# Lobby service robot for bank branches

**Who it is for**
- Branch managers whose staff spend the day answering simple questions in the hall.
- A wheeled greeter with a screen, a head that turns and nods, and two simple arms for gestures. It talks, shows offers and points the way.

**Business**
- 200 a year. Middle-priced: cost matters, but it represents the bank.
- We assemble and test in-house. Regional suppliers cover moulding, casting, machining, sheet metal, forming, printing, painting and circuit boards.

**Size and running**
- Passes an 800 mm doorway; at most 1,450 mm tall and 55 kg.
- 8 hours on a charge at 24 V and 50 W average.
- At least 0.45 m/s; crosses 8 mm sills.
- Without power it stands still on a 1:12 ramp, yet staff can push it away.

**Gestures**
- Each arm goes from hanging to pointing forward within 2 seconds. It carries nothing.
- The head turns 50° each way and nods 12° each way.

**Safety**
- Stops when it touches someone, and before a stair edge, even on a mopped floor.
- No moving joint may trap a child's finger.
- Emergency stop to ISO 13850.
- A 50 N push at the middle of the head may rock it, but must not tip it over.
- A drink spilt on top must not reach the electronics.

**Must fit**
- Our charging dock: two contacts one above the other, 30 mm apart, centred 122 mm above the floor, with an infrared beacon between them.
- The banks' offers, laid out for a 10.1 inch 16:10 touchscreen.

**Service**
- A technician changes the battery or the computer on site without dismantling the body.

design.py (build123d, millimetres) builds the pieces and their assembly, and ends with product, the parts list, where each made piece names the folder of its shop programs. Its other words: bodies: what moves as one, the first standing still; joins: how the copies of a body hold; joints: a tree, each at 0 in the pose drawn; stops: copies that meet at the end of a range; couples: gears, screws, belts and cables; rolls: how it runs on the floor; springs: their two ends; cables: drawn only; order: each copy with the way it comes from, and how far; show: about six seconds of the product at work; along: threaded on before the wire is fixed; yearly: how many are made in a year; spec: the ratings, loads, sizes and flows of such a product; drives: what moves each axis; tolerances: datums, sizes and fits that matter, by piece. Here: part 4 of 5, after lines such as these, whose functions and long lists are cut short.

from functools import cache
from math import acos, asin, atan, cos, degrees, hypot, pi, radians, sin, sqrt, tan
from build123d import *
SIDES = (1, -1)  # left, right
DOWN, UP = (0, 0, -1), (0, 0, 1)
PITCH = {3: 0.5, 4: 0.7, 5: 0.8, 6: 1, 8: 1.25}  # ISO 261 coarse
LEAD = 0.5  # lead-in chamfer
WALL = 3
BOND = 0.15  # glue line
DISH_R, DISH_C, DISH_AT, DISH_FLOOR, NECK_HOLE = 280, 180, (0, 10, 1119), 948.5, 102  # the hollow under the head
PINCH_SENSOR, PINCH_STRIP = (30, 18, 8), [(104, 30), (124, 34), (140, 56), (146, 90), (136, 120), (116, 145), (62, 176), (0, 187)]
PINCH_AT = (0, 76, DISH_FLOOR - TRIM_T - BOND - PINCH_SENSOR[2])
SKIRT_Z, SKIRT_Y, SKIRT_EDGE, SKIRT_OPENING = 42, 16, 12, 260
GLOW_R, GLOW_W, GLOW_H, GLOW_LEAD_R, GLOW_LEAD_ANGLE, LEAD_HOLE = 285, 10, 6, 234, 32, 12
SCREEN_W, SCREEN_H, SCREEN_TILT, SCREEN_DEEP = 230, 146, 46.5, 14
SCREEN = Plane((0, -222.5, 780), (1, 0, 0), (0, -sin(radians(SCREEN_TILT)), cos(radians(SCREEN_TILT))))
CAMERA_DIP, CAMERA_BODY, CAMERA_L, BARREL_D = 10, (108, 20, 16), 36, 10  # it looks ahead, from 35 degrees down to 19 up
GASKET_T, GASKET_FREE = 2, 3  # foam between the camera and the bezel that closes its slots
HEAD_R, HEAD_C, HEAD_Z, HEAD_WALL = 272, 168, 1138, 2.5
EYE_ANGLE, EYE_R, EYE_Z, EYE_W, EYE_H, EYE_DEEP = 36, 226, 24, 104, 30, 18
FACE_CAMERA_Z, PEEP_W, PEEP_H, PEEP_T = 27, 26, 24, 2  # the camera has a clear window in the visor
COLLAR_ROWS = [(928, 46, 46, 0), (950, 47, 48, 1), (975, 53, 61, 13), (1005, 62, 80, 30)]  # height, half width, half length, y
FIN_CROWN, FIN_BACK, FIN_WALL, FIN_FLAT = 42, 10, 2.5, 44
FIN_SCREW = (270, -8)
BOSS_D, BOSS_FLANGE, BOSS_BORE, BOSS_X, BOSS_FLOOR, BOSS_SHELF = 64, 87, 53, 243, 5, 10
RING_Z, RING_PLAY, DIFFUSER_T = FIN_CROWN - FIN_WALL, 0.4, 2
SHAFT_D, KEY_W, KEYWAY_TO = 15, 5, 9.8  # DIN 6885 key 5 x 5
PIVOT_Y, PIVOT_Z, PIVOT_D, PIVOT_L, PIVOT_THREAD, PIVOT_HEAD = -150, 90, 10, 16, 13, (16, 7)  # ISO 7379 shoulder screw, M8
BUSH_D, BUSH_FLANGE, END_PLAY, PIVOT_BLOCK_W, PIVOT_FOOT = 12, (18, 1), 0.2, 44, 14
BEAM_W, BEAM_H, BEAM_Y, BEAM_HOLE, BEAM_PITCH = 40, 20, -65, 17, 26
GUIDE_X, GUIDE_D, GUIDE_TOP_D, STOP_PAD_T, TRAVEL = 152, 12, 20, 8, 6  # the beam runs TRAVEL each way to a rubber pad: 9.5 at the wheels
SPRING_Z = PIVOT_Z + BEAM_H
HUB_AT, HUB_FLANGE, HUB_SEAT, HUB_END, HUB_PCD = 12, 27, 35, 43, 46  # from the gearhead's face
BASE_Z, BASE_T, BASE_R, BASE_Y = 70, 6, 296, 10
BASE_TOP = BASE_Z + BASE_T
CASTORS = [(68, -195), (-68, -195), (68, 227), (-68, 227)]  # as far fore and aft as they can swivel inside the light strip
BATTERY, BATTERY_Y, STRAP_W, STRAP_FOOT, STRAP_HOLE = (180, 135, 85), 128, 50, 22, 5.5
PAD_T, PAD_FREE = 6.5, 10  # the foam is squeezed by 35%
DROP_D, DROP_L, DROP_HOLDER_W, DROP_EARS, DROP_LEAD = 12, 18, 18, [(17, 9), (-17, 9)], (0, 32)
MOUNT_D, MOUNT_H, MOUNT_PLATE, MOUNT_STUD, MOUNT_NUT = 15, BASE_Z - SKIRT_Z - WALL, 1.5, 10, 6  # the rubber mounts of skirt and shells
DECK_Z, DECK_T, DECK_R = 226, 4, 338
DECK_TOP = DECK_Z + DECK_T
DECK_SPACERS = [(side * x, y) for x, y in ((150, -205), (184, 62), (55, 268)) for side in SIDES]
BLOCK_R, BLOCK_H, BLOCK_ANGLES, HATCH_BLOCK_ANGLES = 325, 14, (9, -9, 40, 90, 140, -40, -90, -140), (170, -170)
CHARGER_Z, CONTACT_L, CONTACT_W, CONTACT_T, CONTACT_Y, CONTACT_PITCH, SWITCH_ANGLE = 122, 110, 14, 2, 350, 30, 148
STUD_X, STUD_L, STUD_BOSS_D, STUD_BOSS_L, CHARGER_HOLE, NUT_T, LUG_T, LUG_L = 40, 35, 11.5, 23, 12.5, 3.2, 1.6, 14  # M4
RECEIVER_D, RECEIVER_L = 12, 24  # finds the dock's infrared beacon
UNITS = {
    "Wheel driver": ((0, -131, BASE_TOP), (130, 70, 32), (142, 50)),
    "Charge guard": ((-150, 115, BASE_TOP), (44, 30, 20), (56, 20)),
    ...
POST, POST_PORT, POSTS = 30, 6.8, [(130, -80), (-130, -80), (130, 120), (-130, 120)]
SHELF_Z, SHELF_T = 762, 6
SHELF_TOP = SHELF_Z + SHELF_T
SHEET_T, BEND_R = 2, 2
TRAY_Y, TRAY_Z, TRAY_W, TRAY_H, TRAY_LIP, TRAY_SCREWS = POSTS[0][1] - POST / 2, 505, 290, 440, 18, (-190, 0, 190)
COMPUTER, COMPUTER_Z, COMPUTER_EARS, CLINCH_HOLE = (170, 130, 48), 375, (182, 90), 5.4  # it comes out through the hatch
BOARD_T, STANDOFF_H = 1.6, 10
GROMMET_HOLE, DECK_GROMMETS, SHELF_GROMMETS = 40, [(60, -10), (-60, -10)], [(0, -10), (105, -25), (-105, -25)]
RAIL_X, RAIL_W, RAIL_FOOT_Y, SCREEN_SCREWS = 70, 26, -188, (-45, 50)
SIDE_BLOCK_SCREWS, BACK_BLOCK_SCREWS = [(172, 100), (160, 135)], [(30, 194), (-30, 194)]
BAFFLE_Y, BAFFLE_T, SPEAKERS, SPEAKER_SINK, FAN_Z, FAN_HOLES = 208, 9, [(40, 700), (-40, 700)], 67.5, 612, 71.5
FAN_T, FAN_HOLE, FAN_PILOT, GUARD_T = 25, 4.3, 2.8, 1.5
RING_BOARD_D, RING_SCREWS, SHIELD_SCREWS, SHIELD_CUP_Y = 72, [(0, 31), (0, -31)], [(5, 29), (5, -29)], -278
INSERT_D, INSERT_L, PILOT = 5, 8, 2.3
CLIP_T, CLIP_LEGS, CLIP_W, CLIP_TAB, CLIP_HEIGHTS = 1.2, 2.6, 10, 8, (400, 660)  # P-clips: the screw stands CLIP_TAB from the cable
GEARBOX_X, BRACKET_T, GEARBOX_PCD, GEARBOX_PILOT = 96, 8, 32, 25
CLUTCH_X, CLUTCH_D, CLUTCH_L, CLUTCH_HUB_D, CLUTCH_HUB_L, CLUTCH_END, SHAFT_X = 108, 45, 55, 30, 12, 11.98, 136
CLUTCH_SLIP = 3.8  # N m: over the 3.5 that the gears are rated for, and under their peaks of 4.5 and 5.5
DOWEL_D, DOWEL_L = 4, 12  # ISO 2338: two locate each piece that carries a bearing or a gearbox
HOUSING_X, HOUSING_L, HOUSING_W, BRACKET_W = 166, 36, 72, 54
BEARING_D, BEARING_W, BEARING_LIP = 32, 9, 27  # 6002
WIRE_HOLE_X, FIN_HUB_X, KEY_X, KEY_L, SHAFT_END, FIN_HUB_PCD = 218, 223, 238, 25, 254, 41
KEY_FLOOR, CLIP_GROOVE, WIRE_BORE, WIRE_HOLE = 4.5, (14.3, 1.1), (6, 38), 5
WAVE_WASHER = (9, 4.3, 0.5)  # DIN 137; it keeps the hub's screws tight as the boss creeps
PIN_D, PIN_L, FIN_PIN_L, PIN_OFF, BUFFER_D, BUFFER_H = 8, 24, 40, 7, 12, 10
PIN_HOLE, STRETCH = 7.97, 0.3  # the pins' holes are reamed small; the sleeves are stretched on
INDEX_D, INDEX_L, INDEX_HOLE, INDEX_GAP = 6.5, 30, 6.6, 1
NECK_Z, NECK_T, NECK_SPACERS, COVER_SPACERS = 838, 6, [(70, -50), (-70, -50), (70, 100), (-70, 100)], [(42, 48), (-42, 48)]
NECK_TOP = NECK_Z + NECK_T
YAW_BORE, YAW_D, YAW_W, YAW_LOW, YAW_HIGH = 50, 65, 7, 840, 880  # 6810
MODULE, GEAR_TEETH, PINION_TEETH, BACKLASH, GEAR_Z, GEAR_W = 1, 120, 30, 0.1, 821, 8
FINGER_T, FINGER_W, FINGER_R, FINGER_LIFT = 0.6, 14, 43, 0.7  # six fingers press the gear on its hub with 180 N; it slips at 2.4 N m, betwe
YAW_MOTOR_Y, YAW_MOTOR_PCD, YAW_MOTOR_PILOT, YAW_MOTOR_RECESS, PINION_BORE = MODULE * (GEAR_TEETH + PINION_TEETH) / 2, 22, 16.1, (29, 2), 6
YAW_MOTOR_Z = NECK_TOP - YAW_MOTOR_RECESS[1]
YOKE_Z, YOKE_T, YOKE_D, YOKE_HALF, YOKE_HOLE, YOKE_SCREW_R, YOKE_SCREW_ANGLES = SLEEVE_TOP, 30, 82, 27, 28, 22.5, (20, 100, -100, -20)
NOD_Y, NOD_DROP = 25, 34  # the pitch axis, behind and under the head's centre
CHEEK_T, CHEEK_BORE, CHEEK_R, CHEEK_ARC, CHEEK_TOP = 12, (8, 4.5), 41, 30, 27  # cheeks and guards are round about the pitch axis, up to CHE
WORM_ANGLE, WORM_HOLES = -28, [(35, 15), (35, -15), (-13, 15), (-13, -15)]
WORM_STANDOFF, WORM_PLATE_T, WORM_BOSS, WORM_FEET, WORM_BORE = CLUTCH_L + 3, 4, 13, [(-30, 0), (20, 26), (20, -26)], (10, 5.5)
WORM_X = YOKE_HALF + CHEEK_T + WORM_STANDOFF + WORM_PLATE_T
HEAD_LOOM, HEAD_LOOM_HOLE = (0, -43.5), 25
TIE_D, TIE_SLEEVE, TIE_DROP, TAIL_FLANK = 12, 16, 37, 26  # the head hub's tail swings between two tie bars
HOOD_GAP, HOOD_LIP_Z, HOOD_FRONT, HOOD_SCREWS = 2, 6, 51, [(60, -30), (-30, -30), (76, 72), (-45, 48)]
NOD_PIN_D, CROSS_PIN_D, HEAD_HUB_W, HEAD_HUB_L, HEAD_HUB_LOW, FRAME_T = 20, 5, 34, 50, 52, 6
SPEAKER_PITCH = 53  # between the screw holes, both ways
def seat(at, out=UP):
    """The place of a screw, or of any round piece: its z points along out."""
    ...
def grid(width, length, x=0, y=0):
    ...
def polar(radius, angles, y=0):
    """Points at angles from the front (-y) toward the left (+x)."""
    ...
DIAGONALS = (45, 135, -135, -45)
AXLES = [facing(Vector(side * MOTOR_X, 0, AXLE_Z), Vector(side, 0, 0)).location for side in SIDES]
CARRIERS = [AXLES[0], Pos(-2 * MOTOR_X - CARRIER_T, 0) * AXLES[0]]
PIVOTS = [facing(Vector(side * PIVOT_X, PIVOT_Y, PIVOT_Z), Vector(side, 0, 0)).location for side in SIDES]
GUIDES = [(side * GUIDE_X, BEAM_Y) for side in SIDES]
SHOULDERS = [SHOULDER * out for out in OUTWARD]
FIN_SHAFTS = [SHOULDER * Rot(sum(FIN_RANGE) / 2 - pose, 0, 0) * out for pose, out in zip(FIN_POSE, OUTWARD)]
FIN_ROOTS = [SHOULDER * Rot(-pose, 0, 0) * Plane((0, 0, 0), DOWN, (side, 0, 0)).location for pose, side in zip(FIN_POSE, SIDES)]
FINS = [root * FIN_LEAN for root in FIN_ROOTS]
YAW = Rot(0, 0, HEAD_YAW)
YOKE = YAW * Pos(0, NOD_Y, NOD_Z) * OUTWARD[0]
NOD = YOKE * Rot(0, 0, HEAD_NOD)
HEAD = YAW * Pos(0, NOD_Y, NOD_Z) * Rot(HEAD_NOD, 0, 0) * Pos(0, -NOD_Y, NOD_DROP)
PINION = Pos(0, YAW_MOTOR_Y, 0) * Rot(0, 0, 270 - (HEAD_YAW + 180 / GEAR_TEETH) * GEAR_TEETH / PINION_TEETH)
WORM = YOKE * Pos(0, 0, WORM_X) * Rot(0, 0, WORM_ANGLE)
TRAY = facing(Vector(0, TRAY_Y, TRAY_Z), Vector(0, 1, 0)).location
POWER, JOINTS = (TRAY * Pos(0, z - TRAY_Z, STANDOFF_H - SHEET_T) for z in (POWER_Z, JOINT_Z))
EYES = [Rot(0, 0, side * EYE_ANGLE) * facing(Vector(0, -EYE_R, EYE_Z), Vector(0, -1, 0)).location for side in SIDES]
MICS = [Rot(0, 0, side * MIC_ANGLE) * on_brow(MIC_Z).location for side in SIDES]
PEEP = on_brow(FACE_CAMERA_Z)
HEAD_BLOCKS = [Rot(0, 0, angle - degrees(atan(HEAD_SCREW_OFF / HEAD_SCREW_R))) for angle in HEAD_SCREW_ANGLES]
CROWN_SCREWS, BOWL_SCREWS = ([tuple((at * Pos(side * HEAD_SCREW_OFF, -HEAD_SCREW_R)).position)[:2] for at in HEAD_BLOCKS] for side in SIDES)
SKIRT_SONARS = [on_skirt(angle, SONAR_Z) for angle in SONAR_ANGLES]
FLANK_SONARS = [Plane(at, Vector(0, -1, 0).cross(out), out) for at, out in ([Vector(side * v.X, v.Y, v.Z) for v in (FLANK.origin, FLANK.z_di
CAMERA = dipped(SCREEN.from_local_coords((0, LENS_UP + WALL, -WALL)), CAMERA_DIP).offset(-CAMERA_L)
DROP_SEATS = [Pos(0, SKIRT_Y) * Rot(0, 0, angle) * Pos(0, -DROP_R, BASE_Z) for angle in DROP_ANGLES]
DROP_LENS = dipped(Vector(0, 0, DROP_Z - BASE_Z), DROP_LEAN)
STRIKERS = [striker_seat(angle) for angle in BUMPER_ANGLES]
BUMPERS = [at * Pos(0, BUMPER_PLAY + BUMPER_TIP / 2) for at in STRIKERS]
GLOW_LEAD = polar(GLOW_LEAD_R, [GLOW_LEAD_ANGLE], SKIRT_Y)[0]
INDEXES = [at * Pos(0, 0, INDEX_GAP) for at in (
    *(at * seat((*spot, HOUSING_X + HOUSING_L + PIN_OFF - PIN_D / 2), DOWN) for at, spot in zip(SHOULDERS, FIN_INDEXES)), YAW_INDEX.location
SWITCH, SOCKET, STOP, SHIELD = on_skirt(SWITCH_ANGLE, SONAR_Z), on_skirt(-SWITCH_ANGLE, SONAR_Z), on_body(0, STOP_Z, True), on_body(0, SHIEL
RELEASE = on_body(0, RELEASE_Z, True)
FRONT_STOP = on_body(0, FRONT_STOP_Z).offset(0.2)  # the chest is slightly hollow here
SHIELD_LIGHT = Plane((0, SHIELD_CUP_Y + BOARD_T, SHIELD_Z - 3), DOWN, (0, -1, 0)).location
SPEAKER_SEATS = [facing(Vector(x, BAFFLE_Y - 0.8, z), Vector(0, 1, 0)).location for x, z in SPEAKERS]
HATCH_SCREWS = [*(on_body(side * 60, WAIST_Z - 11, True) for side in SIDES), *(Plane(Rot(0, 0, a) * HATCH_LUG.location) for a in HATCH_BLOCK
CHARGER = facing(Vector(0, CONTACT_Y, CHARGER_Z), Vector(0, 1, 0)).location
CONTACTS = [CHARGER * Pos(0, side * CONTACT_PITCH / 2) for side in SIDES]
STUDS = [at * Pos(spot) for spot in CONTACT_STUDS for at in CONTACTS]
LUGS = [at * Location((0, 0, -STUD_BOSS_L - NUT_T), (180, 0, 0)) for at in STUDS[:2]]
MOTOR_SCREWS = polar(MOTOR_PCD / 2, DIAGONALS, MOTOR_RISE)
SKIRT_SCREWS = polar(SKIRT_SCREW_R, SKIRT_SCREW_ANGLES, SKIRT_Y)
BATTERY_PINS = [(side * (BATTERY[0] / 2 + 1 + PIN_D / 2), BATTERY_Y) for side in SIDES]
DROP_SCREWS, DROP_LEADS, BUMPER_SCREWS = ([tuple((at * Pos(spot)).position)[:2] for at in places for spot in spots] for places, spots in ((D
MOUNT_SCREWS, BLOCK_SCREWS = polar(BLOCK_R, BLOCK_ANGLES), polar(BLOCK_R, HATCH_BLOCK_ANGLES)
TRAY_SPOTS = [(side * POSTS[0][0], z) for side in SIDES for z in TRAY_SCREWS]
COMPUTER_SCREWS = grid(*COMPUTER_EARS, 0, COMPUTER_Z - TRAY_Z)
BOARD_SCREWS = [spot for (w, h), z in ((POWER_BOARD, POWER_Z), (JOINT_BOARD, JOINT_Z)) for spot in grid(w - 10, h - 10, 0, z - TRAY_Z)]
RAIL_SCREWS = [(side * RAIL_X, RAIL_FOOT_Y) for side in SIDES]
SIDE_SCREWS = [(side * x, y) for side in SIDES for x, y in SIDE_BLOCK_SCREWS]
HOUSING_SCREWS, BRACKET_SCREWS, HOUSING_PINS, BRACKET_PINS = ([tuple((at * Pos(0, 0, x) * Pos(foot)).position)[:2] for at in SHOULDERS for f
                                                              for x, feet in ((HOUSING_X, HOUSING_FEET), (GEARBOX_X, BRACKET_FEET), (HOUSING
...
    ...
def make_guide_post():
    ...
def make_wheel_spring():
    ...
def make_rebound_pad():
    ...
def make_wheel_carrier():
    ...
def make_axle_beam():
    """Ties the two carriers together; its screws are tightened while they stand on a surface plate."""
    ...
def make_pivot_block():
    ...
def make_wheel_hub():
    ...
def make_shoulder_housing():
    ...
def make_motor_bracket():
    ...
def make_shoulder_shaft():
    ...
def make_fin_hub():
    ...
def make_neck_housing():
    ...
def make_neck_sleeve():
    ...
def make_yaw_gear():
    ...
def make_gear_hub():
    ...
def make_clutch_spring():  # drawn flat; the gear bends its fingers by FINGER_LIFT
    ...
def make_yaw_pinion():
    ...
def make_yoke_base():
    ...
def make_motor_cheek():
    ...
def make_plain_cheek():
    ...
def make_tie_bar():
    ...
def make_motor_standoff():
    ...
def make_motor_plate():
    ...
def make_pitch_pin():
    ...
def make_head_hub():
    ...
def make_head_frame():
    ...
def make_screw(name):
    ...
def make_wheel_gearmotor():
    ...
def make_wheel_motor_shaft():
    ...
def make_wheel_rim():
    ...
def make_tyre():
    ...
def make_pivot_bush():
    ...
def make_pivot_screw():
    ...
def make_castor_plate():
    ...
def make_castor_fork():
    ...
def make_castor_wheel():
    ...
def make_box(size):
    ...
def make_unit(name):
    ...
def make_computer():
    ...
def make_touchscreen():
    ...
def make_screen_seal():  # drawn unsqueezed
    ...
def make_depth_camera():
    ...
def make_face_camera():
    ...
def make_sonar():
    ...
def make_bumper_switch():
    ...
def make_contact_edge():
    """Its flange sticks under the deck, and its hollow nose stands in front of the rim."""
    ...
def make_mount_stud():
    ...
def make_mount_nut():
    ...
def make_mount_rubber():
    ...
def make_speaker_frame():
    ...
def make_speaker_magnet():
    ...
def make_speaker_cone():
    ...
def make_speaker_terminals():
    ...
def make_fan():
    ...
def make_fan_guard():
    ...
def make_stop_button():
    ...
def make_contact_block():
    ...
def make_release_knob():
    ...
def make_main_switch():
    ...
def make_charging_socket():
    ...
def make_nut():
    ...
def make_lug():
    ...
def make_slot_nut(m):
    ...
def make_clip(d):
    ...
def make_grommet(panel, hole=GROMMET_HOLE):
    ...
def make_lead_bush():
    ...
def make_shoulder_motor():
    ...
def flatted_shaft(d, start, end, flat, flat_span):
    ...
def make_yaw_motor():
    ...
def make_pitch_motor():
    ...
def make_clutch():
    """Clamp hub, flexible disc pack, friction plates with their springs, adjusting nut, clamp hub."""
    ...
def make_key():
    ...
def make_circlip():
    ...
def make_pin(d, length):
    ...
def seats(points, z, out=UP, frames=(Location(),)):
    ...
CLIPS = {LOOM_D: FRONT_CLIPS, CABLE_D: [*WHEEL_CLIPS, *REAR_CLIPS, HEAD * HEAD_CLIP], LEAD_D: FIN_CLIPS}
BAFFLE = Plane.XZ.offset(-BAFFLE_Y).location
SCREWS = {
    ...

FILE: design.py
    "Cheek screw": ("ISO4762 M4x16", [at for side in SIDES for at in seats(CHEEK_SPOTS, side * (YOKE_HALF + CHEEK_T - CHEEK_BORE[1]), (0, 0, side), [YOKE])]),
    "Collar screw": ("ISO4762 M3x8", seats(COLLAR_SCREWS, COLLAR_ROWS[0][0], DOWN, [YAW])),
    "Tie bar screw": ("ISO4762 M5x20", [at for side in SIDES for at in seats(TIE_BARS, side * (YOKE_HALF + CHEEK_T), (0, 0, side), [YOKE])]),
    "Pitch motor screw, thread lock": ("ISO4762 M4x8", seats(WORM_HOLES, -WORM_PLATE_T, DOWN, [WORM])),
    "Motor plate screw": ("ISO4762 M5x14", seats(WORM_FEET, 0, UP, [WORM])),
    "Standoff screw": ("ISO4762 M5x16", seats(WORM_STUDS, YOKE_HALF + WORM_BORE[1], DOWN, [YOKE])),
    "Clip screw": ("FLANGED M4x8", seats([(0, 0)], CLIP_LEGS, UP, [at for places in CLIPS.values() for at in places])),
    "Head frame screw": ("ISO4762 M4x14", seats(FRAME_SCREWS, FRAME_T / 2, UP, [HEAD * Pos(0, NOD_Y)])),
    "Bowl screw": ("ISO4762 M4x12", seats(BOWL_SCREWS, FRAME_T / 2, UP, [HEAD])),
    "Crown screw": ("ISO4762 M4x12", seats(CROWN_SCREWS, -FRAME_T / 2, DOWN, [HEAD])),
    "Face camera screw": ("ISO4762 M3x10", seats(FACE_CAMERA_SCREWS, -FRAME_T / 2, DOWN, [HEAD])),
    "Eye housing screw": ("TAPPING 2.9x13", [HEAD * eye * seat((x, y - FRAME_T, z), (0, -1, 0)) for eye in EYES for x, y, z in EYE_FEET]),
    "Hood screw": ("TAPPING 2.9x13", seats(HOOD_SCREWS, FRAME_T / 2, UP, [HEAD])),
    "Eye board screw": ("TAPPING 2.9x9.5", seats(EYE_SCREWS, -BOARD_T, DOWN, [HEAD * eye for eye in EYES])),
    "Fin hub screw": ("ISO7380 M4x10", seats(FIN_HUB_SCREWS, BOSS_X - WAVE_WASHER[2], DOWN, FIN_SHAFTS)),
    "Fin set screw, thread lock": ("ISO4026 M4x5", seats([(0, KEY_FLOOR + KEY_W + 5)], KEY_X, (0, 1, 0), FIN_SHAFTS)),
    "Fin tip screw": ("TAPPING 2.9x9.5", [fin * seat((FIN_SCREW[0], side * FIN_SCREW[1], -FIN_BACK), DOWN) for fin, side in zip(FINS, SIDES)]),
    "Ring board screw": ("TAPPING 2.9x9.5", seats(RING_SCREWS, BOSS_SHELF + BOARD_T, UP, FINS)),
    "Shield board screw": ("TAPPING 2.9x9.5", seats(SHIELD_SCREWS, 0, DOWN, [SHIELD_LIGHT])),

    "Screen screw": ("ISO4762 M4x12", seats([(side * RAIL_X, up) for side in SIDES for up in SCREEN_SCREWS], -SCREEN_DEEP - 6, DOWN, [SCREEN.location])),
    "Depth camera screw": ("TAPPING 2.9x9.5", seats([(side * RAIL_X, 0) for side in SIDES], 0, DOWN, [CAMERA.location])),
    "Speaker screw": ("TAPPING 2.9x9.5", seats(grid(SPEAKER_PITCH, SPEAKER_PITCH), 0, DOWN, SPEAKER_SEATS)),
    "Fan screw": ("TAPPING 3.5x35", seats(grid(FAN_HOLES, FAN_HOLES, 0, FAN_Z), FAN_T + GUARD_T, UP, [BAFFLE])),
    "Mount screw": ("FLANGED M4x8", seats(MOUNT_SCREWS + BLOCK_SCREWS, DECK_Z, DOWN)),
    "Shell screw": ("FLANGED M4x12", seats(RAIL_SCREWS, SHELF_Z, DOWN)),
    "Side shell screw": ("FLANGED M4x20", seats(SIDE_SCREWS, SHELF_TOP + BLOCK_H)),
    "Back panel screw": ("FLANGED M4x20", seats(BACK_BLOCK_SCREWS, SHELF_TOP + BLOCK_H)),
    "Hatch screw": ("FLANGED M4x10", [plane.offset(0.03).location for plane in HATCH_SCREWS]),
    "Top cover screw": ("FLANGED M4x10", seats(COVER_SPACERS, DISH_FLOOR)),
    "Skirt screw": ("FLANGED M4x8", seats(SKIRT_SCREWS, SKIRT_Z, DOWN)),
}
INSERTS = {
    "Block insert": seats(MOUNT_SCREWS + BLOCK_SCREWS, DECK_TOP + MOUNT_H, DOWN),
    "Shell insert": seats(RAIL_SCREWS, SHELF_TOP, DOWN),
    "Hatch insert": [plane.offset(-WALL - BOND).location for plane in HATCH_SCREWS],
    "Head insert": seats(CROWN_SCREWS, FRAME_T / 2, DOWN, [HEAD]) + seats(BOWL_SCREWS, -FRAME_T / 2, UP, [HEAD]),
}
BEARINGS = [*(at * Pos(0, 0, x) for at in SHOULDERS for x in (HOUSING_X, HOUSING_X + HOUSING_L - BEARING_W)), YOKE * Pos(0, 0, YOKE_HALF), YOKE * Pos(0, 0, -YOKE_HALF - BEARING_W)]
BUFFERS = seats(FIN_BUFFERS, HOUSING_X + HOUSING_L, UP, SHOULDERS) + seats(YAW_BUFFERS, YAW_HIGH)
PINS = [*seats([(0, 0)], BUFFER_H - PIN_L, UP, BUFFERS), YAW * seat((0, -19.5, YAW_HIGH + PIN_OFF), (0, -1, 0)), *seats(BATTERY_PINS, BASE_Z)]
CLUTCHES = [*seats([(0, 0)], CLUTCH_X, UP, FIN_SHAFTS), NOD * seat((0, 0, WORM_X - WORM_PLATE_T - 1), DOWN)]
DOWELS = seats(HOUSING_PINS + BRACKET_PINS, SHELF_Z) + [at for side in SIDES for at in seats(CHEEK_DOWELS, side * YOKE_HALF - DOWEL_L / 2, UP, [YOKE])]
MOUNTS, SHELL_MOUNTS = seats(SKIRT_SCREWS, BASE_Z, DOWN), seats(MOUNT_SCREWS + BLOCK_SCREWS, DECK_TOP + MOUNT_H, DOWN)


def placed(piece, places):
    return [at * piece for at in places]


def clips(d):
    return placed(make_clip(d), [at * Location((d / 2 + CLIP_TAB, 0, 0), 180) for at in CLIPS[d]])


def screws(name):
    return placed(make_screw(SCREWS[name][0]), SCREWS[name][1])


if __name__ == "__main__":
    here, insert = Location(), turned([(INSERT_D, -INSERT_L), (INSERT_D, 0)], [(4, -INSERT_L), (4, 0)])
    castors = [Location((x, y, BASE_Z), -90) for x, y in CASTORS]
    assembly = Compound(children=[
        Location((0, 0, BASE_Z)) * make_base_plate(),  # Base plate-1
        *placed(make_castor_plate(), castors),  # Castor plate
        *placed(make_castor_fork(), castors),  # Castor fork
        *placed(make_castor_wheel(), castors),  # Castor wheel
        *placed(make_drop_sensor_holder(), DROP_SEATS),  # Drop sensor holder
        *placed(make_pin(DROP_D, DROP_L), [at * DROP_LENS.offset(-DROP_L).location for at in DROP_SEATS]),  # Drop sensor
        *placed(make_bumper_switch(), BUMPERS),  # Bumper switch
        *placed(make_grommet(BASE_T, LEAD_HOLE), seats(DROP_LEADS + [GLOW_LEAD], BASE_Z)),  # Base grommet
        Location((0, BATTERY_Y, BASE_TOP)) * make_box(BATTERY),  # Battery-1
        Location((0, BATTERY_Y, BASE_TOP + BATTERY[2] + (PAD_T - PAD_FREE) / 2)) * make_battery_pad(),  # Battery pad-1
        Location((0, BATTERY_Y, BASE_TOP)) * make_battery_strap(),  # Battery strap-1
        Location(UNITS["Wheel driver"][0]) * make_unit("Wheel driver"),  # Wheel driver-1
        Location(UNITS["Charge guard"][0]) * make_unit("Charge guard"),  # Charge guard-1
        Location(UNITS["Converter"][0]) * make_unit("Converter"),  # Converter-1
        Location(UNITS["Base controller"][0]) * make_unit("Base controller"),  # Base controller-1
        Location(UNITS["Amplifier"][0]) * make_unit("Amplifier"),  # Amplifier-1
        Location((0, BEAM_Y, PIVOT_Z)) * make_axle_beam(),  # Axle beam-1
        *placed(make_wheel_carrier(), CARRIERS),  # Wheel carrier
        *placed(make_pivot_block(), PIVOTS),  # Pivot block
        *placed(make_pivot_bush(), PIVOTS),  # Pivot bush
        *placed(make_pivot_screw(), [at * Pos(0, 0, -BUSH_FLANGE[1] - END_PLAY) for at in PIVOTS]),  # Pivot screw, thread lock
        *placed(make_wheel_gearmotor(), AXLES),  # Wheel gearmotor
        *placed(make_wheel_motor_shaft(), AXLES),  # Wheel motor shaft
        *placed(make_wheel_hub(), AXLES),  # Wheel hub
        *placed(washer(22, 5.3, 2), [at * Pos(0, 0, HUB_END) for at in AXLES]),  # Axle washer
        *placed(make_wheel_rim(), AXLES),  # Wheel rim
        *placed(make_tyre(), AXLES),  # Tyre
        *placed(make_guide_post(), seats(GUIDES, BASE_TOP)),  # Guide post
        *placed(make_rebound_pad(), seats(GUIDES, BASE_TOP) + seats(GUIDES, SPRING_Z + TRAVEL)),  # Rebound pad
        *placed(make_wheel_spring(), seats(GUIDES, SPRING_Z)),  # Wheel spring
        *placed(make_deck_spacer(), seats(DECK_SPACERS, BASE_TOP)),  # Deck spacer
        Location((0, 0, DECK_Z)) * make_deck(),  # Deck-1
        here * make_contact_edge(),  # Contact edge-1
        *placed(make_grommet(DECK_T), seats(DECK_GROMMETS, DECK_Z)),  # Deck grommet
        *placed(make_post(), [Pos(x, y, DECK_TOP) for x, y in POSTS]),  # Post
        *placed(make_slot_nut(5), [TRAY * Pos(spot) for spot in TRAY_SPOTS]),  # Slot nut
        *placed(make_slot_nut(4), [at * Rot(180, 0, 0) for at in FRONT_CLIPS + REAR_CLIPS]),  # Clip nut
        *clips(LOOM_D),  # Loom clip
        *clips(CABLE_D),  # Cable clip
        *clips(LEAD_D),  # Lead clip
        TRAY * make_electronics_tray(),  # Electronics tray-1
        *placed(washer(4.2, 3, STANDOFF_H), seats(BOARD_SCREWS, -SHEET_T, UP, [TRAY])),  # Board standoff
        *placed(turned([(CLINCH_HOLE, -0.9), (CLINCH_HOLE, 0), (7.9, 0), (7.9, 2)], [(4, -0.9), (4, 2)]), seats(COMPUTER_SCREWS, -SHEET_T, DOWN, [TRAY])),  # Computer nut
        TRAY * Pos(0, COMPUTER_Z - TRAY_Z) * make_computer(),  # Computer-1
        POWER * make_power_board(),  # Power board-1
        JOINTS * make_joint_board(),  # Joint board-1
        Location((0, 0, SHELF_Z)) * make_shoulder_plate(),  # Shoulder plate-1
        *placed(make_grommet(SHELF_T), seats(SHELF_GROMMETS, SHELF_Z)),  # Shoulder grommet
        *placed(make_shoulder_housing(), [at * Pos(0, 0, HOUSING_X) for at in SHOULDERS]),  # Shoulder housing
        *placed(make_motor_bracket(), [at * Pos(0, 0, GEARBOX_X) for at in SHOULDERS]),  # Motor bracket
        *placed(make_shoulder_motor(), [at * Pos(0, 0, GEARBOX_X) for at in SHOULDERS]),  # Shoulder motor
        *placed(flatted_shaft(8, -15, 24, 3, (12, 25)), [at * Pos(0, 0, GEARBOX_X) for at in FIN_SHAFTS]),  # Shoulder motor shaft
        *placed(make_clutch(), CLUTCHES),  # Slip clutch
        *placed(make_shoulder_shaft(), FIN_SHAFTS),  # Shoulder shaft
        *placed(make_circlip(), [at * Pos(0, 0, HOUSING_X - CLIP_GROOVE[1]) for at in FIN_SHAFTS]),  # Circlip
        *placed(make_key(), [at * Plane((0, KEY_FLOOR, KEY_X), UP, (0, 1, 0)).location for at in FIN_SHAFTS]),  # Fin key
        *placed(make_lead_bush(), seats([(0, 10)], WIRE_HOLE_X, (0, 1, 0), FIN_SHAFTS)),  # Shaft grommet
        *placed(washer(BEARING_D, 20.6, BEARING_W), BEARINGS),  # Bearing outer ring
        *placed(washer(20.4, SHAFT_D, BEARING_W), BEARINGS),  # Bearing inner ring
        *placed(make_pin(PIN_D, FIN_PIN_L), seats([(0, -9)], HOUSING_X + HOUSING_L + PIN_OFF, (0, 1, 0), FIN_SHAFTS)),  # Shoulder stop pin
        *placed(make_pin(PIN_D, PIN_L), PINS),  # Dowel pin
        *placed(make_pin(DOWEL_D, DOWEL_L), DOWELS),  # Locating pin
        *placed(make_pin(INDEX_D, INDEX_L), INDEXES),  # Index sensor
        *placed(washer(BUFFER_D, PIN_D - STRETCH, BUFFER_H), BUFFERS),  # Stop buffer
        *placed(make_neck_spacer(), seats(NECK_SPACERS, SHELF_TOP)),  # Neck spacer
        Location((0, 0, NECK_Z)) * make_neck_plate(),  # Neck plate-1
        *placed(make_cover_spacer(), seats(COVER_SPACERS, NECK_TOP)),  # Cover spacer
        here * make_neck_housing(),  # Neck housing-1
        *placed(washer(YAW_D, 55.4, YAW_W), [Pos(0, 0, z) for z in (YAW_LOW, YAW_HIGH - YAW_W)]),  # Yaw bearing outer ring
        *placed(washer(55.2, YAW_BORE, YAW_W), [Pos(0, 0, z) for z in (YAW_LOW, YAW_HIGH - YAW_W)]),  # Yaw bearing inner ring
        YAW * make_neck_sleeve(),  # Neck sleeve-1
        YAW * make_gear_hub(),  # Gear hub-1
        YAW * make_yaw_gear(),  # Yaw gear-1
        YAW * Pos(0, 0, GEAR_Z + FINGER_LIFT - FINGER_T) * make_clutch_spring(),  # Clutch spring-1
        Location((0, YAW_MOTOR_Y, YAW_MOTOR_Z)) * make_yaw_motor(),  # Yaw motor-1
        PINION * Pos(0, 0, YAW_MOTOR_Z) * flatted_shaft(6, -16, 15, 2.5, (-17, -4)),  # Yaw motor shaft-1
        PINION * make_yaw_pinion(),  # Yaw pinion-1
        YAW * make_yoke_base(),  # Yoke base-1
        YOKE * Pos(0, 0, YOKE_HALF) * make_motor_cheek(),  # Motor cheek-1
        YOKE * Pos(0, 0, -YOKE_HALF - CHEEK_T) * make_plain_cheek(),  # Plain cheek-1
        *placed(make_tie_bar(), seats(TIE_BARS, -YOKE_HALF, UP, [YOKE])),  # Tie bar
        *placed(washer(TIE_SLEEVE, TIE_D - STRETCH, HEAD_HUB_W), seats(TIE_BARS, -HEAD_HUB_W / 2, UP, [YOKE])),  # Nod buffer
        YOKE * make_nip_guard(),  # Nip guard-1
        YOKE * Pos(0, 0, YOKE_HALF + CHEEK_T + BOND) * make_clutch_guard(),  # Clutch guard-1
        *placed(make_motor_standoff(), seats(WORM_FEET, -WORM_PLATE_T - WORM_STANDOFF, UP, [WORM])),  # Motor standoff
        WORM * Pos(0, 0, -WORM_PLATE_T) * make_motor_plate(),  # Motor plate-1
        YAW * make_neck_collar(),  # Neck collar-1
        WORM * make_pitch_motor(),  # Pitch motor-1
        NOD * Location((0, 0, WORM_X), (0, 0, 180)) * flatted_shaft(8, -15, 20, 3, (-16, -3)),  # Pitch motor shaft-1
        NOD * make_pitch_pin(),  # Pitch pin-1
        NOD * make_head_hub(),  # Head hub-1
        NOD * seat((-HEAD_HUB_L / 2, 0, 0), (1, 0, 0)) * make_pin(CROSS_PIN_D, HEAD_HUB_L),  # Cross pin-1
        HEAD * Pos(0, 0, -FRAME_T / 2) * make_head_frame(),  # Head frame-1
        HEAD * make_hinge_hood(),  # Hinge hood-1
        HEAD * Pos(*HEAD_LOOM, -FRAME_T / 2) * make_grommet(FRAME_T, HEAD_LOOM_HOLE),  # Head grommet-1
        HEAD * make_head_bowl(),  # Head bowl-1
        HEAD * make_head_crown(),  # Head crown-1
        HEAD * make_visor(),  # Visor-1
        HEAD * PEEP.offset(-PEEP_T - 0.3).location * make_camera_window(),  # Camera window-1
        HEAD * make_visor_mask(),  # Visor mask-1
        *placed(make_head_block(), [HEAD * at * Rot(0, flip, 0) for flip in (0, 180) for at in HEAD_BLOCKS]),  # Head block
        *placed(make_eye_housing(), [HEAD * eye for eye in EYES]),  # Eye housing
        *placed(make_eye_board(), [HEAD * eye * Pos(0, 0, -BOARD_T) for eye in EYES]),  # Eye board
        *placed(make_eye_diffuser(), [HEAD * eye * Pos(0, 0, EYE_DEEP) for eye in EYES]),  # Eye diffuser
        HEAD * Pos(0, FACE_CAMERA_Y, FRAME_T / 2) * make_face_camera(),  # Face camera-1
        *placed(washer(9.7, 0, 4.5), [HEAD * at * Pos(0, 0, -HEAD_WALL - 4.7) for at in MICS]),  # Microphone
        FINS[0] * make_left_fin_outer(),  # Left fin outer-1
        FINS[0] * make_left_fin_inner(),  # Left fin inner-1
        FINS[0] * make_left_fin_post(),  # Left fin post-1
        FINS[1] * make_right_fin_outer(),  # Right fin outer-1
        FINS[1] * make_right_fin_inner(),  # Right fin inner-1
        FINS[1] * make_right_fin_post(),  # Right fin post-1
        *placed(make_fin_boss(), FIN_ROOTS),  # Fin boss
        *placed(make_fin_hub(), FIN_SHAFTS),  # Fin hub
        *placed(washer(*WAVE_WASHER), seats(FIN_HUB_SCREWS, BOSS_X, DOWN, FIN_SHAFTS)),  # Wave washer
        *placed(make_ring_board(), [fin * Pos(0, 0, BOSS_SHELF) for fin in FINS]),  # Ring board
        *placed(make_ring_diffuser(), [fin * Pos(0, 0, RING_Z - DIFFUSER_T - BOND) for fin in FINS]),  # Ring diffuser
        *placed(make_shoulder_ring(), [fin * Pos(0, 0, RING_Z) for fin in FINS]),  # Shoulder ring
        *placed(make_ring_cap(), [fin * Pos(0, 0, RING_Z) for fin in FINS]),  # Ring cap
        here * make_chest_panel(),  # Chest panel-1
        here * make_belly_panel(),  # Belly panel-1
        here * make_front_joiner(),  # Front joiner-1
        *placed(make_screen_rail(), [Pos(side * RAIL_X, 0) for side in SIDES]),  # Screen rail
        SCREEN.location * make_touchscreen(),  # Touchscreen-1
        SCREEN.location * make_screen_seal(),  # Screen seal-1
        CAMERA.location * make_camera_bezel(),  # Camera bezel-1
        CAMERA.offset(CAMERA_BODY[2] + (GASKET_T - GASKET_FREE) / 2).location * make_camera_gasket(),  # Camera gasket-1
        CAMERA.location * make_depth_camera(),  # Depth camera-1
        SHIELD.offset(-3.6).location * make_shield_lens(),  # Shield lens-1
        here * make_shield_cup(),  # Shield cup-1
        SHIELD_LIGHT * make_shield_board(),  # Shield board-1
        here * make_left_shell(),  # Left shell-1
        here * make_right_shell(),  # Right shell-1
        here * make_left_trim(),  # Left trim-1
        here * make_right_trim(),  # Right trim-1
        here * make_left_shoulder_block(),  # Left shoulder block-1
        here * make_right_shoulder_block(),  # Right shoulder block-1
        *placed(make_shell_block(), [Rot(0, 0, angle) for angle in BLOCK_ANGLES]),  # Shell block
        *placed(make_mount_stud(), SHELL_MOUNTS),  # Shell mount stud
        *placed(make_mount_rubber(), SHELL_MOUNTS),  # Shell mount rubber
        *placed(make_mount_nut(), SHELL_MOUNTS),  # Shell mount nut
        *placed(make_hatch_block(), [Rot(0, 0, angle) for angle in HATCH_BLOCK_ANGLES]),  # Hatch block
        here * make_back_panel(),  # Back panel-1
        here * make_back_block(),  # Back block-1
        here * make_hatch_ledge(),  # Hatch ledge-1
        here * make_speaker_baffle(),  # Speaker baffle-1
        *placed(make_speaker_frame(), SPEAKER_SEATS),  # Speaker frame
        *placed(make_speaker_magnet(), SPEAKER_SEATS),  # Speaker magnet
        *placed(make_speaker_cone(), SPEAKER_SEATS),  # Speaker cone
        *placed(make_speaker_terminals(), SPEAKER_SEATS),  # Speaker terminals
        BAFFLE * Pos(0, FAN_Z) * make_fan(),  # Fan-1
        BAFFLE * Pos(0, FAN_Z, FAN_T) * make_fan_guard(),  # Finger guard-1
        *placed(make_stop_button(), [STOP.location, FRONT_STOP.location]),  # Emergency stop button
        *placed(make_contact_block(), [STOP.location, FRONT_STOP.location]),  # Stop contact block
        RELEASE.location * make_release_knob(),  # Brake release knob-1
        *placed(washer(29, 22, 6), [plane.offset(-WALL - 6 - sag).location for plane, sag in ((STOP, 0.42), (SWITCH, 0.38), (SOCKET, 0.38), (RELEASE, 0.42), (FRONT_STOP, 0.25))]),  # Panel nut
        here * make_service_hatch(),  # Service hatch-1
        here * make_top_cover(),  # Top cover-1
        here * make_neck_lip(),  # Neck lip-1
        Location(PINCH_AT) * card(*PINCH_SENSOR),  # Pinch sensor-1
        here * make_skirt(),  # Skirt-1
        *placed(make_front_striker(), STRIKERS[::3]),  # Front striker
        *placed(make_rear_striker(), STRIKERS[1:3]),  # Rear striker
        *placed(make_mount_stud(), MOUNTS),  # Skirt mount stud
        *placed(make_mount_rubber(), MOUNTS),  # Skirt mount rubber
        *placed(make_mount_nut(), MOUNTS),  # Skirt mount nut
        *placed(make_sonar(), [plane.location for plane in FLANK_SONARS + SKIRT_SONARS]),  # Sonar
        SWITCH.location * make_main_switch(),  # Main switch-1
        SOCKET.location * make_charging_socket(),  # Charging socket-1
        here * make_charging_block(),  # Charging block-1
        *placed(make_charging_contact(), CONTACTS),  # Charging contact
        *placed(turned([(4, 0), (4, STUD_L - LEAD), (3, STUD_L)]), seats([(0, 0)], CONTACT_T, DOWN, STUDS)),  # Contact stud
        *placed(make_nut(), seats([(0, 0)], -STUD_BOSS_L, DOWN, STUDS) + seats([(0, 0)], LUG_T, UP, LUGS)),  # Contact nut
        *placed(make_lug(), LUGS),  # Ring terminal
        CHARGER * Pos(0, 0, -RECEIVER_L) * make_pin(RECEIVER_D, RECEIVER_L),  # Dock receiver-1
        Location((0, SKIRT_Y, SKIRT_Z - GLOW_H)) * washer(2 * GLOW_R, 2 * (GLOW_R - GLOW_W), GLOW_H),  # Underglow strip-1
        *placed(insert, INSERTS["Block insert"]),  # Block insert
        *placed(insert, INSERTS["Shell insert"]),  # Shell insert
        *placed(insert, INSERTS["Hatch insert"]),  # Hatch insert
        *placed(insert, INSERTS["Head insert"]),  # Head insert
        *screws("Castor screw, thread lock"),  # Castor screw, thread lock
        *screws("Drop sensor screw"),  # Drop sensor screw
        *screws("Bumper screw"),  # Bumper screw
        *screws("Strap screw"),  # Strap screw
        *screws("Unit screw, thread lock"),  # Unit screw, thread lock
        *screws("Gearmotor screw, thread lock"),  # Gearmotor screw, thread lock
        *screws("Beam screw, thread lock"),  # Beam screw, thread lock
        *screws("Axle screw, thread lock"),  # Axle screw, thread lock
        *screws("Wheel screw, thread lock"),  # Wheel screw, thread lock
        *screws("Base screw"),  # Base screw
        *screws("Deck screw"),  # Deck screw
        *screws("Post screw"),  # Post screw
        *screws("Tray screw"),  # Tray screw
        *screws("Computer screw"),  # Computer screw
        *screws("Board screw"),  # Board screw
        *screws("Gearbox screw"),  # Gearbox screw
        *screws("Bracket screw"),  # Bracket screw
        *screws("Housing screw"),  # Housing screw
        *screws("Neck spacer screw"),  # Neck spacer screw
        *screws("Neck housing screw"),  # Neck housing screw
        *screws("Cover spacer screw"),  # Cover spacer screw
        *screws("Yaw motor screw, thread lock"),  # Yaw motor screw, thread lock
        *screws("Gear screw, thread lock"),  # Gear screw, thread lock
        *screws("Pinion set screw, thread lock"),  # Pinion set screw, thread lock
        *screws("Yoke screw"),  # Yoke screw
        *screws("Cheek screw"),  # Cheek screw
        *screws("Collar screw"),  # Collar screw
        *screws("Pitch motor screw, thread lock"),  # Pitch motor screw, thread lock
        *screws("Motor plate screw"),  # Motor plate screw
        *screws("Standoff screw"),  # Standoff screw
        *screws("Tie bar screw"),  # Tie bar screw
        *screws("Clip screw"),  # Clip screw
        *screws("Head frame screw"),  # Head frame screw
        *screws("Bowl screw"),  # Bowl screw
        *screws("Crown screw"),  # Crown screw
        *screws("Face camera screw"),  # Face camera screw
        *screws("Eye housing screw"),  # Eye housing screw
        *screws("Hood screw"),  # Hood screw
        *screws("Eye board screw"),  # Eye board screw
        *screws("Fin hub screw"),  # Fin hub screw
        *screws("Fin set screw, thread lock"),  # Fin set screw, thread lock
        *screws("Fin tip screw"),  # Fin tip screw
        *screws("Ring board screw"),  # Ring board screw
        *screws("Shield board screw"),  # Shield board screw
        *screws("Screen screw"),  # Screen screw
        *screws("Depth camera screw"),  # Depth camera screw
        *screws("Speaker screw"),  # Speaker screw
        *screws("Fan screw"),  # Fan screw
        *screws("Mount screw"),  # Mount screw
        *screws("Shell screw"),  # Shell screw
        *screws("Side shell screw"),  # Side shell screw
        *screws("Back panel screw"),  # Back panel screw
        *screws("Hatch screw"),  # Hatch screw
        *screws("Top cover screw"),  # Top cover screw
        *screws("Skirt screw"),  # Skirt screw
    ])


# ---------------------------------------------------------------- product

def some(name, first, last=None, step=1):
    return [f"{name}-{k}" for k in range(first, (last or first) + 1, step)]


def every(name):
    return some(name, 1, len(SCREWS[name][1]))


def share(name, n, each):
    """The nth set of copies."""
    return some(name, (n - 1) * each + 1, n * each)


def nth(n, *names):
    return [f"{name}-{n}" for name in names]


def spot_in(frame, *point):
    return tuple(round(v, 2) for v in (frame * Pos(*point)).position)


def way_in(frame, *way):
    return tuple(round(v, 6) for v in (frame * Pos(*way)).position - frame.position)

def made(material, finish, *names):
    return {name: {"folder": name.lower().replace(" ", "_"), "material": material, "finish": finish} for name in names}


def bought(name, material, finish, grams, *threads):
    return {"bought": name, "material": material, "finish": finish, "grams": grams, **({"threads": [t for group in threads for t in group]} if threads else {})}


def thread(d, spots, start, end, male=False):
    return [{"male": male, "d": d, "pitch": PITCH.get(d, 1.5), "from": [x, y, start], "to": [x, y, end]} for x, y in spots]


def bought_screw(name):
    standard, size = name.split()
    if standard != "FLANGED":
        return {"bought": name}
    length = int(size.split("x")[1])
    return bought(f"flanged button head screw M4 x {length}, class 10.9", "steel", "zinc steel", round(0.7 + 0.08 * length, 1), thread(4, CENTRE, 0, -length, True))


WHEEL_MOTOR = "brushless gear motor 80 mm, 24 V 60 W 3000 rpm, gearbox 50:1, 60 rpm, 7.6 N m, with Hall sensors, encoder and spring-applied brake 0.06 N m 24 V with a release lever for a cable"
SHOULDER_MOTOR = "stepper NEMA 17 0.4 N m 1.2 A with planetary gearbox 14:1, 3.5 N m, with encoder"
YAW_MOTOR = "planetary gear motor 28 mm, 24 V, 60 rpm, 0.6 N m, with encoder and suppression capacitors"
PITCH_MOTOR = "worm gear motor 24 V 10 rpm, 3.5 N m, 58 x 40, shaft 8 mm, with encoder and suppression capacitors"
CASTOR = "swivel castor, top plate 60 x 60, 50 x 20 rubber, 40 kg"
SPEAKER = "full-range loudspeaker 66 x 66 x 33, 8 ohm, 5 W"
WHEEL = "drive wheel 165 x 40, rubber tread on an aluminium rim"
YAW_BEARING = "thin section bearing 50 x 65 x 7, radial, 6.1 kN"
DOWEL = "hardened dowel pin 8 m6 x {}, steel, ISO 8734"
MOUNT = "rubber buffer mount 15 x 25 M4, stud 10 mm and tapped hole, 45 Shore A"
CENTRE = [(0, 0)]
PIECES = {  # the stop button, switches, release knob, contact edge, slip clutches and fan are each drawn as one piece
    **made("ABS", "white paint", "Left shell", "Right shell", "Chest panel", "Belly panel", "Back panel", "Service hatch", "Left fin outer", "Right fin outer", "Left fin inner", "Right fin inner", "Ring cap", "Neck collar"),
    **{name: {**piece, "inside": "black paint"} for name, piece in made("ABS", "white paint", "Head crown", "Head bowl").items()},  # no light shines through
    **made("ABS", "#a4a6a6 paint", "Left trim", "Right trim", "Top cover", "Neck lip"),
    **made("ABS", "#464b4a paint", "Skirt"),
    **made("ABS", "#1018c8 plastic", "Visor mask"),
    **made("ABS", "white plastic", "Shell block", "Hatch block", "Left shoulder block", "Right shoulder block", "Back block", "Front joiner", "Hatch ledge", "Screen rail", "Shield cup", "Head block", "Eye housing", "Fin boss", "Left fin post", "Right fin post"),
    **made("ABS", "black plastic", "Speaker baffle", "Charging block", "Drop sensor holder", "Nip guard", "Clutch guard", "Hinge hood", "Camera bezel", "Front striker", "Rear striker"),
    **made("acrylic", "clear #1020f0 plastic", "Visor"),
    **made("acrylic", "#70d0ff plastic", "Eye diffuser"),
    **made("acrylic", "#f0f5a0 plastic", "Shoulder ring"),
    **made("acrylic", "#ff8878 plastic", "Shield lens"),
    **made("acrylic", "clear", "Ring diffuser", "Camera window"),
    **made("aluminium 6061-T6", "aluminium", "Base plate", "Deck", "Shoulder plate", "Neck plate", "Deck spacer", "Neck spacer", "Cover spacer", "Wheel carrier", "Axle beam", "Pivot block", "Shoulder housing", "Motor bracket", "Fin hub", "Neck housing", "Neck sleeve", "Gear hub"),
    **made("aluminium 6061-T6", "black anodised aluminium", "Yoke base", "Motor cheek", "Plain cheek", "Tie bar", "Motor standoff", "Motor plate", "Head hub", "Head frame"),
    **made("aluminium 6063-T6", "aluminium", "Post"),
    **made("aluminium 5052-H32", "aluminium", "Electronics tray", "Battery strap"),
    **made("steel C45", "blackened steel", "Guide post", "Wheel hub", "Shoulder shaft", "Pitch pin", "Yaw pinion"),
    **made("acetal (POM)", "white plastic", "Yaw gear"),
    **made("spring steel", "spring steel", "Wheel spring"),
    "Clutch spring": {"folder": "clutch_spring", "material": "spring steel", "finish": "spring steel", "flexible": True},
    **made("rubber", "black rubber", "Rebound pad"),
    **made("foam", "black foam", "Battery pad", "Camera gasket"),
    **made("brass C260", "nickel", "Charging contact"),
    **made("FR4", "green", "Power board", "Joint board"),
    **made("FR4", "white", "Eye board", "Ring board", "Shield board"),
    "Wheel gearmotor": bought(WHEEL_MOTOR, "aluminium", "#20408c paint", 2400, thread(6, MOTOR_SCREWS, 0, -14)),
    "Wheel motor shaft": bought(WHEEL_MOTOR, "steel", "steel", 120, thread(5, CENTRE, HUB_END - 1, HUB_END - 17)),
    "Wheel rim": bought(WHEEL, "aluminium", "aluminium", 260),
    "Tyre": bought(WHEEL, "rubber", "black rubber", 360),
    "Axle washer": bought("shaft end washer 5.3 x 22 x 2", "steel", "zinc steel", 6),
    "Pivot bush": bought("flanged plain bush 10 x 12 x 12, flange 18, plastic", "plastic", "dark grey plastic", 0.8),
    "Pivot screw, thread lock": bought("shoulder screw 10 x 16, M8, ISO 7379, 12.9", "alloy steel", "blackened steel", 25, thread(8, CENTRE, 0, -PIVOT_THREAD, True)),
    "Castor plate": bought(CASTOR, "zinc steel", "zinc steel", 86),
    "Castor fork": bought(CASTOR, "zinc steel", "zinc steel", 93),
    "Castor wheel": bought(CASTOR, "rubber", "grey", 33),
    "Battery": bought("lithium battery pack 24 V 20 Ah with protection board, thermistor, fuse and charge port", "plastic", "#2070d0 plastic", 3300),
    "Wheel driver": bought("two-channel brushless motor driver 24 V, 2 x 10 A, with brake resistor and two holding-brake outputs on a supply of their own", "aluminium", "black", 380),
    "Charge guard": bought("two-input ideal diode module 30 V 15 A, with a 10 A fuse and status outputs", "aluminium", "black", 40),
    "Converter": bought("DC converter 24 V to 12 V 8 A and 5 V 3 A", "aluminium", "aluminium", 350),
    "Base controller": bought("base controller 12 V with gyro, sensor bus, switch and analogue inputs, light, fan and signal outputs", "aluminium", "dark grey paint", 220),
    "Amplifier": bought("stereo amplifier 12 V, 2 x 5 W", "aluminium", "black", 80),
    "Computer": bought("fanless x86 computer 12 V 20 W with Wi-Fi and RS-232, on wall-mount ears", "aluminium", "dark grey paint", 1050),
    "Computer nut": {"bought": "CLINCH M4"},
    "Touchscreen": bought("touchscreen 10.1 inch, 12 V 6 W", "glass", "#747c90 plastic", 560, thread(4, [(side * RAIL_X, up) for side in SIDES for up in SCREEN_SCREWS], -SCREEN_DEEP, 8 - SCREEN_DEEP)),
    "Depth camera": bought("depth camera module, USB 5 V 2 W", "plastic", "black plastic", 60),
    "Face camera": bought("camera 1080p, USB 5 V 1 W, with two microphone inputs", "aluminium", "black", 55, thread(3, [(x, 0) for x, _ in FACE_CAMERA_SCREWS], 0, 6)),
    "Microphone": bought("electret microphone 9.7 x 4.5", "aluminium", "black", 1),
    "Sonar": bought("ultrasonic range sensor 5 V, bus type, in a snap-in rubber jacket, angled 18 degrees, for a 24 mm hole", "rubber", "black rubber", 14),
    "Drop sensor": bought("infrared laser time-of-flight drop sensor 5 V, 2 degree beam, bus type, 12 x 18", "plastic", "black plastic", 6),
    "Bumper switch": bought("basic switch, Z size, changeover, plunger with 5.5 mm overtravel", "plastic", "black plastic", 40),
    "Contact edge": bought("miniature pressure-sensitive safety edge 10 x 6.5, self-adhesive, two-wire with an 8k2 end resistor", "rubber", "black rubber", 145),
    "Brake release knob": bought("Bowden pull control with knob, spring return, for a 22 mm panel hole", "PA6", "yellow plastic", 45, thread(22, CENTRE, -14, 0, True)),
    "Screen seal": bought("closed-cell EPDM foam tape 3 x 2, self-adhesive", "foam", "black foam", 0.7),
    "Dock receiver": bought("infrared dock beacon receiver 5 V, bus type, 12 x 24", "plastic", "black plastic", 5),
    "Index sensor": bought("inductive proximity sensor 6.5 x 30, smooth barrel, 5 to 30 V, NPN, 2 mm on all metals", "stainless steel", "steel", 6),
    "Pinch sensor": bought("capacitive anti-pinch sensor 5 V, with a self-adhesive sensing strip", "plastic", "black plastic", 12),
    "Speaker frame": bought(SPEAKER, "zinc steel", "zinc steel", 88),
    "Speaker magnet": bought(SPEAKER, "hard ferrite", "black ferrite", 47),
    "Speaker cone": {**bought(SPEAKER, "paper", "black paper", 2.2), "flexible": True},
    "Speaker terminals": bought(SPEAKER, "tinned brass on fibre board", "tin", 0.5),
    "Fan": bought("axial fan 80 x 80 x 25, 12 V 2 W, 64 m3/h", "plastic", "black plastic", 75),
    "Finger guard": bought("wire finger guard 80 mm", "steel", "chrome", 14),
    "Emergency stop button": bought("emergency stop button 22 mm, 40 mm head, twist release", "PA6", "red plastic", 28, thread(22, CENTRE, -14, 0, True)),
    "Stop contact block": bought("clamp-on contact block 2 NC, 10 A", "PA6", "grey plastic", 28),
    "Main switch": bought("latching push switch 22 mm, 24 V 20 A", "stainless steel", "steel", 35, thread(22, CENTRE, -14, 0, True)),
    "Charging socket": bought("keyed charging socket 22 mm, 30 V 10 A, with a cap", "PA6", "black plastic", 18, thread(22, CENTRE, -14, 0, True)),
    "Contact stud": {"bought": f"STUD M4x{STUD_L}"},
    "Contact nut": {"bought": "ISO4032 M4"},
    "Ring terminal": bought("bare ring terminal 2.5 mm2, M4", "copper, tinned", "tin", 1.2),
    "Panel nut": bought("panel ring nut M22 x 1.5", "PA6", "grey plastic", 3, thread(22, CENTRE, 0, 6)),
    "Underglow strip": bought("silicone LED strip 10 x 6, orange, 12 V 6 W, self-adhesive", "silicone", "#ff8a30 plastic", 125),
    **dict.fromkeys(("Skirt mount stud", "Shell mount stud"), bought(MOUNT, "zinc steel", "zinc steel", 2.9, thread(4, CENTRE, 0, -MOUNT_STUD, True))),
    **dict.fromkeys(("Skirt mount rubber", "Shell mount rubber"), bought(MOUNT, "rubber", "black rubber", 4.4)),
    **dict.fromkeys(("Skirt mount nut", "Shell mount nut"), bought(MOUNT, "zinc steel", "zinc steel", 2.6, thread(4, CENTRE, MOUNT_H, MOUNT_H - MOUNT_NUT))),
    **{name: {**bought(f"nylon P-clip {d} mm, {CLIP_W} wide, M4, black", "PA6", "black plastic", grams), "flexible": True} for name, d, grams in (("Loom clip", LOOM_D, 0.85), ("Cable clip", CABLE_D, 0.7), ("Lead clip", LEAD_D, 0.5))},
    "Clip nut": bought("slot nut with spring ball for profile 30, slot 8, M4", "steel", "zinc steel", 8, thread(4, CENTRE, 0.6, 7)),
    "Slot nut": bought("slot nut with spring ball for profile 30, slot 8, M5", "steel", "zinc steel", 8, thread(5, CENTRE, 0.6, 7)),
    "Board standoff": {"bought": f"STANDOFF M3x{STANDOFF_H}"},
    "Base grommet": bought("rubber grommet for a 12 mm hole, panel 6", "rubber", "black rubber", 1.5),
    "Shaft grommet": bought("push-in rubber grommet for a 5 mm hole", "rubber", "black rubber", 0.1),
    "Deck grommet": bought("rubber grommet for a 40 mm hole, panel 4", "rubber", "black rubber", 5),
    "Shoulder grommet": bought("rubber grommet for a 40 mm hole, panel 6", "rubber", "black rubber", 6),
    "Head grommet": bought("rubber grommet for a 25 mm hole, panel 6", "rubber", "black rubber", 3),
    "Shoulder motor": bought(SHOULDER_MOTOR, "steel", "black", 590, thread(3, GEARBOX_SCREWS, 0, -7)),
    "Shoulder motor shaft": bought(SHOULDER_MOTOR, "steel", "steel", 15),
    "Slip clutch": bought(f"flexible slip coupling 45 x 55 with clamp hubs, bores 8 and 12, adjustable 2 to 8 N m, set to {CLUTCH_SLIP} N m", "aluminium", "#b03028 paint", 220),
    "Circlip": {**bought("external circlip DIN 471 15 x 1", "spring steel", "blackened steel", 1), "flexible": True},
    "Fin key": bought("parallel key DIN6885 A 5 x 5 x 25, steel C45", "steel C45", "steel", 4.7),
    "Bearing outer ring": {"bought": "BEARING 6002"},
    "Bearing inner ring": {"bought": "BEARING 6002"},
    "Yaw bearing outer ring": bought(YAW_BEARING, "bearing steel", "ground steel", 30),
    "Yaw bearing inner ring": bought(YAW_BEARING, "bearing steel", "ground steel", 21),
    "Dowel pin": bought(DOWEL.format(PIN_L), "hardened steel, 60 HRC", "ground steel", 9.5),
    "Shoulder stop pin": bought(DOWEL.format(FIN_PIN_L), "hardened steel, 60 HRC", "ground steel", 15.8),
    "Wave washer": {"bought": "DIN137 M4"},
    "Cross pin": {"bought": f"ISO2338 {CROSS_PIN_D}x{HEAD_HUB_L}"},
    "Locating pin": {"bought": f"ISO2338 {DOWEL_D}x{DOWEL_L}"},
    "Stop buffer": bought("polyurethane buffer sleeve 12 x 10 for an 8 mm pin, 90 Shore A", "polyurethane rubber", "black rubber", 0.8),
    "Nod buffer": bought("polyurethane buffer sleeve 16 x 34 for a 12 mm bar, 90 Shore A", "polyurethane rubber", "black rubber", 3.6),
    "Yaw motor": bought(YAW_MOTOR, "steel", "nickel", 190, thread(3, polar(YAW_MOTOR_PCD / 2, DIAGONALS), 0, 5)),
    "Yaw motor shaft": bought(YAW_MOTOR, "steel", "steel", 8),
    "Pitch motor": bought(PITCH_MOTOR, "zinc alloy", "zinc alloy", 400, thread(4, WORM_HOLES, 0, 6)),
    "Pitch motor shaft": bought(PITCH_MOTOR, "steel", "steel", 17),
    **{name: {"bought": f"INSERT M4x{INSERT_L}"} for name in INSERTS},
    **{name: bought_screw(standard) for name, (standard, _) in SCREWS.items()},
}


def put(names, way=UP, travel=60):
    return {"put": [names] if isinstance(names, str) else names, "from": way, "travel": travel}


def group(name, first, *rest):
    return {"group": name, "steps": [{"put": [first]}, *rest]}


def bearing(n):
    return nth(n, "Bearing outer ring", "Bearing inner ring")


def joined(how, host, *names):
    return [[name, host, how] for name in names]


def hinge(name, on, moves, at, axis, span=None):
    return {"name": name, "type": "hinge", "on": on, "moves": moves, "at": at, "axis": axis, **({"range": span} if span else {})}


def block_with_insert(n):
    return group(f"block {n}", f"Shell block-{n}", put(f"Block insert-{n}", DOWN), put(nth(n, "Shell mount stud", "Shell mount rubber", "Shell mount nut"), DOWN))


def bonded_block(n):
    return put(f"@block {n}", way_in(Rot(0, 0, BLOCK_ANGLES[n - 1]), 0, 1, 0))


def wheel_unit(n, side, hand):
    """One end of the axle."""
    out, inward = (side, 0, 0), (-side, 0, 0)
    return [
        group(f"{hand} wheel unit", f"Wheel carrier-{n}", put(nth(n, "Wheel gearmotor", "Wheel motor shaft"), inward), put(share("Gearmotor screw, thread lock", n, 4), out)),
        put(f"@{hand} wheel unit", out), put(share("Beam screw, thread lock", n, 2), out), put(f"Wheel hub-{n}", out), put(f"Axle washer-{n}", out), put(f"Axle screw, thread lock-{n}", out),
        put(nth(n, "Wheel rim", "Tyre"), out), put(share("Wheel screw, thread lock", n, 4), out),
        group(f"{hand} pivot", f"Pivot block-{n}", put(f"Pivot bush-{n}", inward)), put(f"@{hand} pivot", out), put(f"Pivot screw, thread lock-{n}", out),
        group(f"{hand} guide", f"Guide post-{n}", put(f"Rebound pad-{2 + n}", DOWN)), put(f"@{hand} guide"), put(f"Rebound pad-{n}", DOWN)]


def shoulder_unit(n, side, hand):
    out, inward, key = (side, 0, 0), (-side, 0, 0), way_in(FIN_SHAFTS[n - 1], 0, 1, 0)
    return [
        group(f"{hand} shoulder motor", f"Motor bracket-{n}", put(nth(n, "Shoulder motor", "Shoulder motor shaft"), inward), put(share("Gearbox screw", n, 4), out), put(f"Slip clutch-{n}", out)),
        group(f"{hand} shoulder", f"Shoulder housing-{n}", put(bearing(2 * n - 1), inward), put(bearing(2 * n), out), put(share("Dowel pin", n, 2), out), put(share("Stop buffer", n, 2), out),
              group(f"{hand} shaft", f"Shoulder shaft-{n}", put(nth(n, "Shoulder stop pin", "Fin key", "Shaft grommet"), key)), put(f"@{hand} shaft", out, 100), put(f"Circlip-{n}", inward),
              put(f"Lead clip-{n}"), put(f"Clip screw-{9 + n}"), put(f"Index sensor-{n}", inward), put(f"@{hand} shoulder motor", inward)),
        put(f"@{hand} shoulder"), put(share("Bracket screw", n, 2) + share("Housing screw", n, 4), DOWN)]
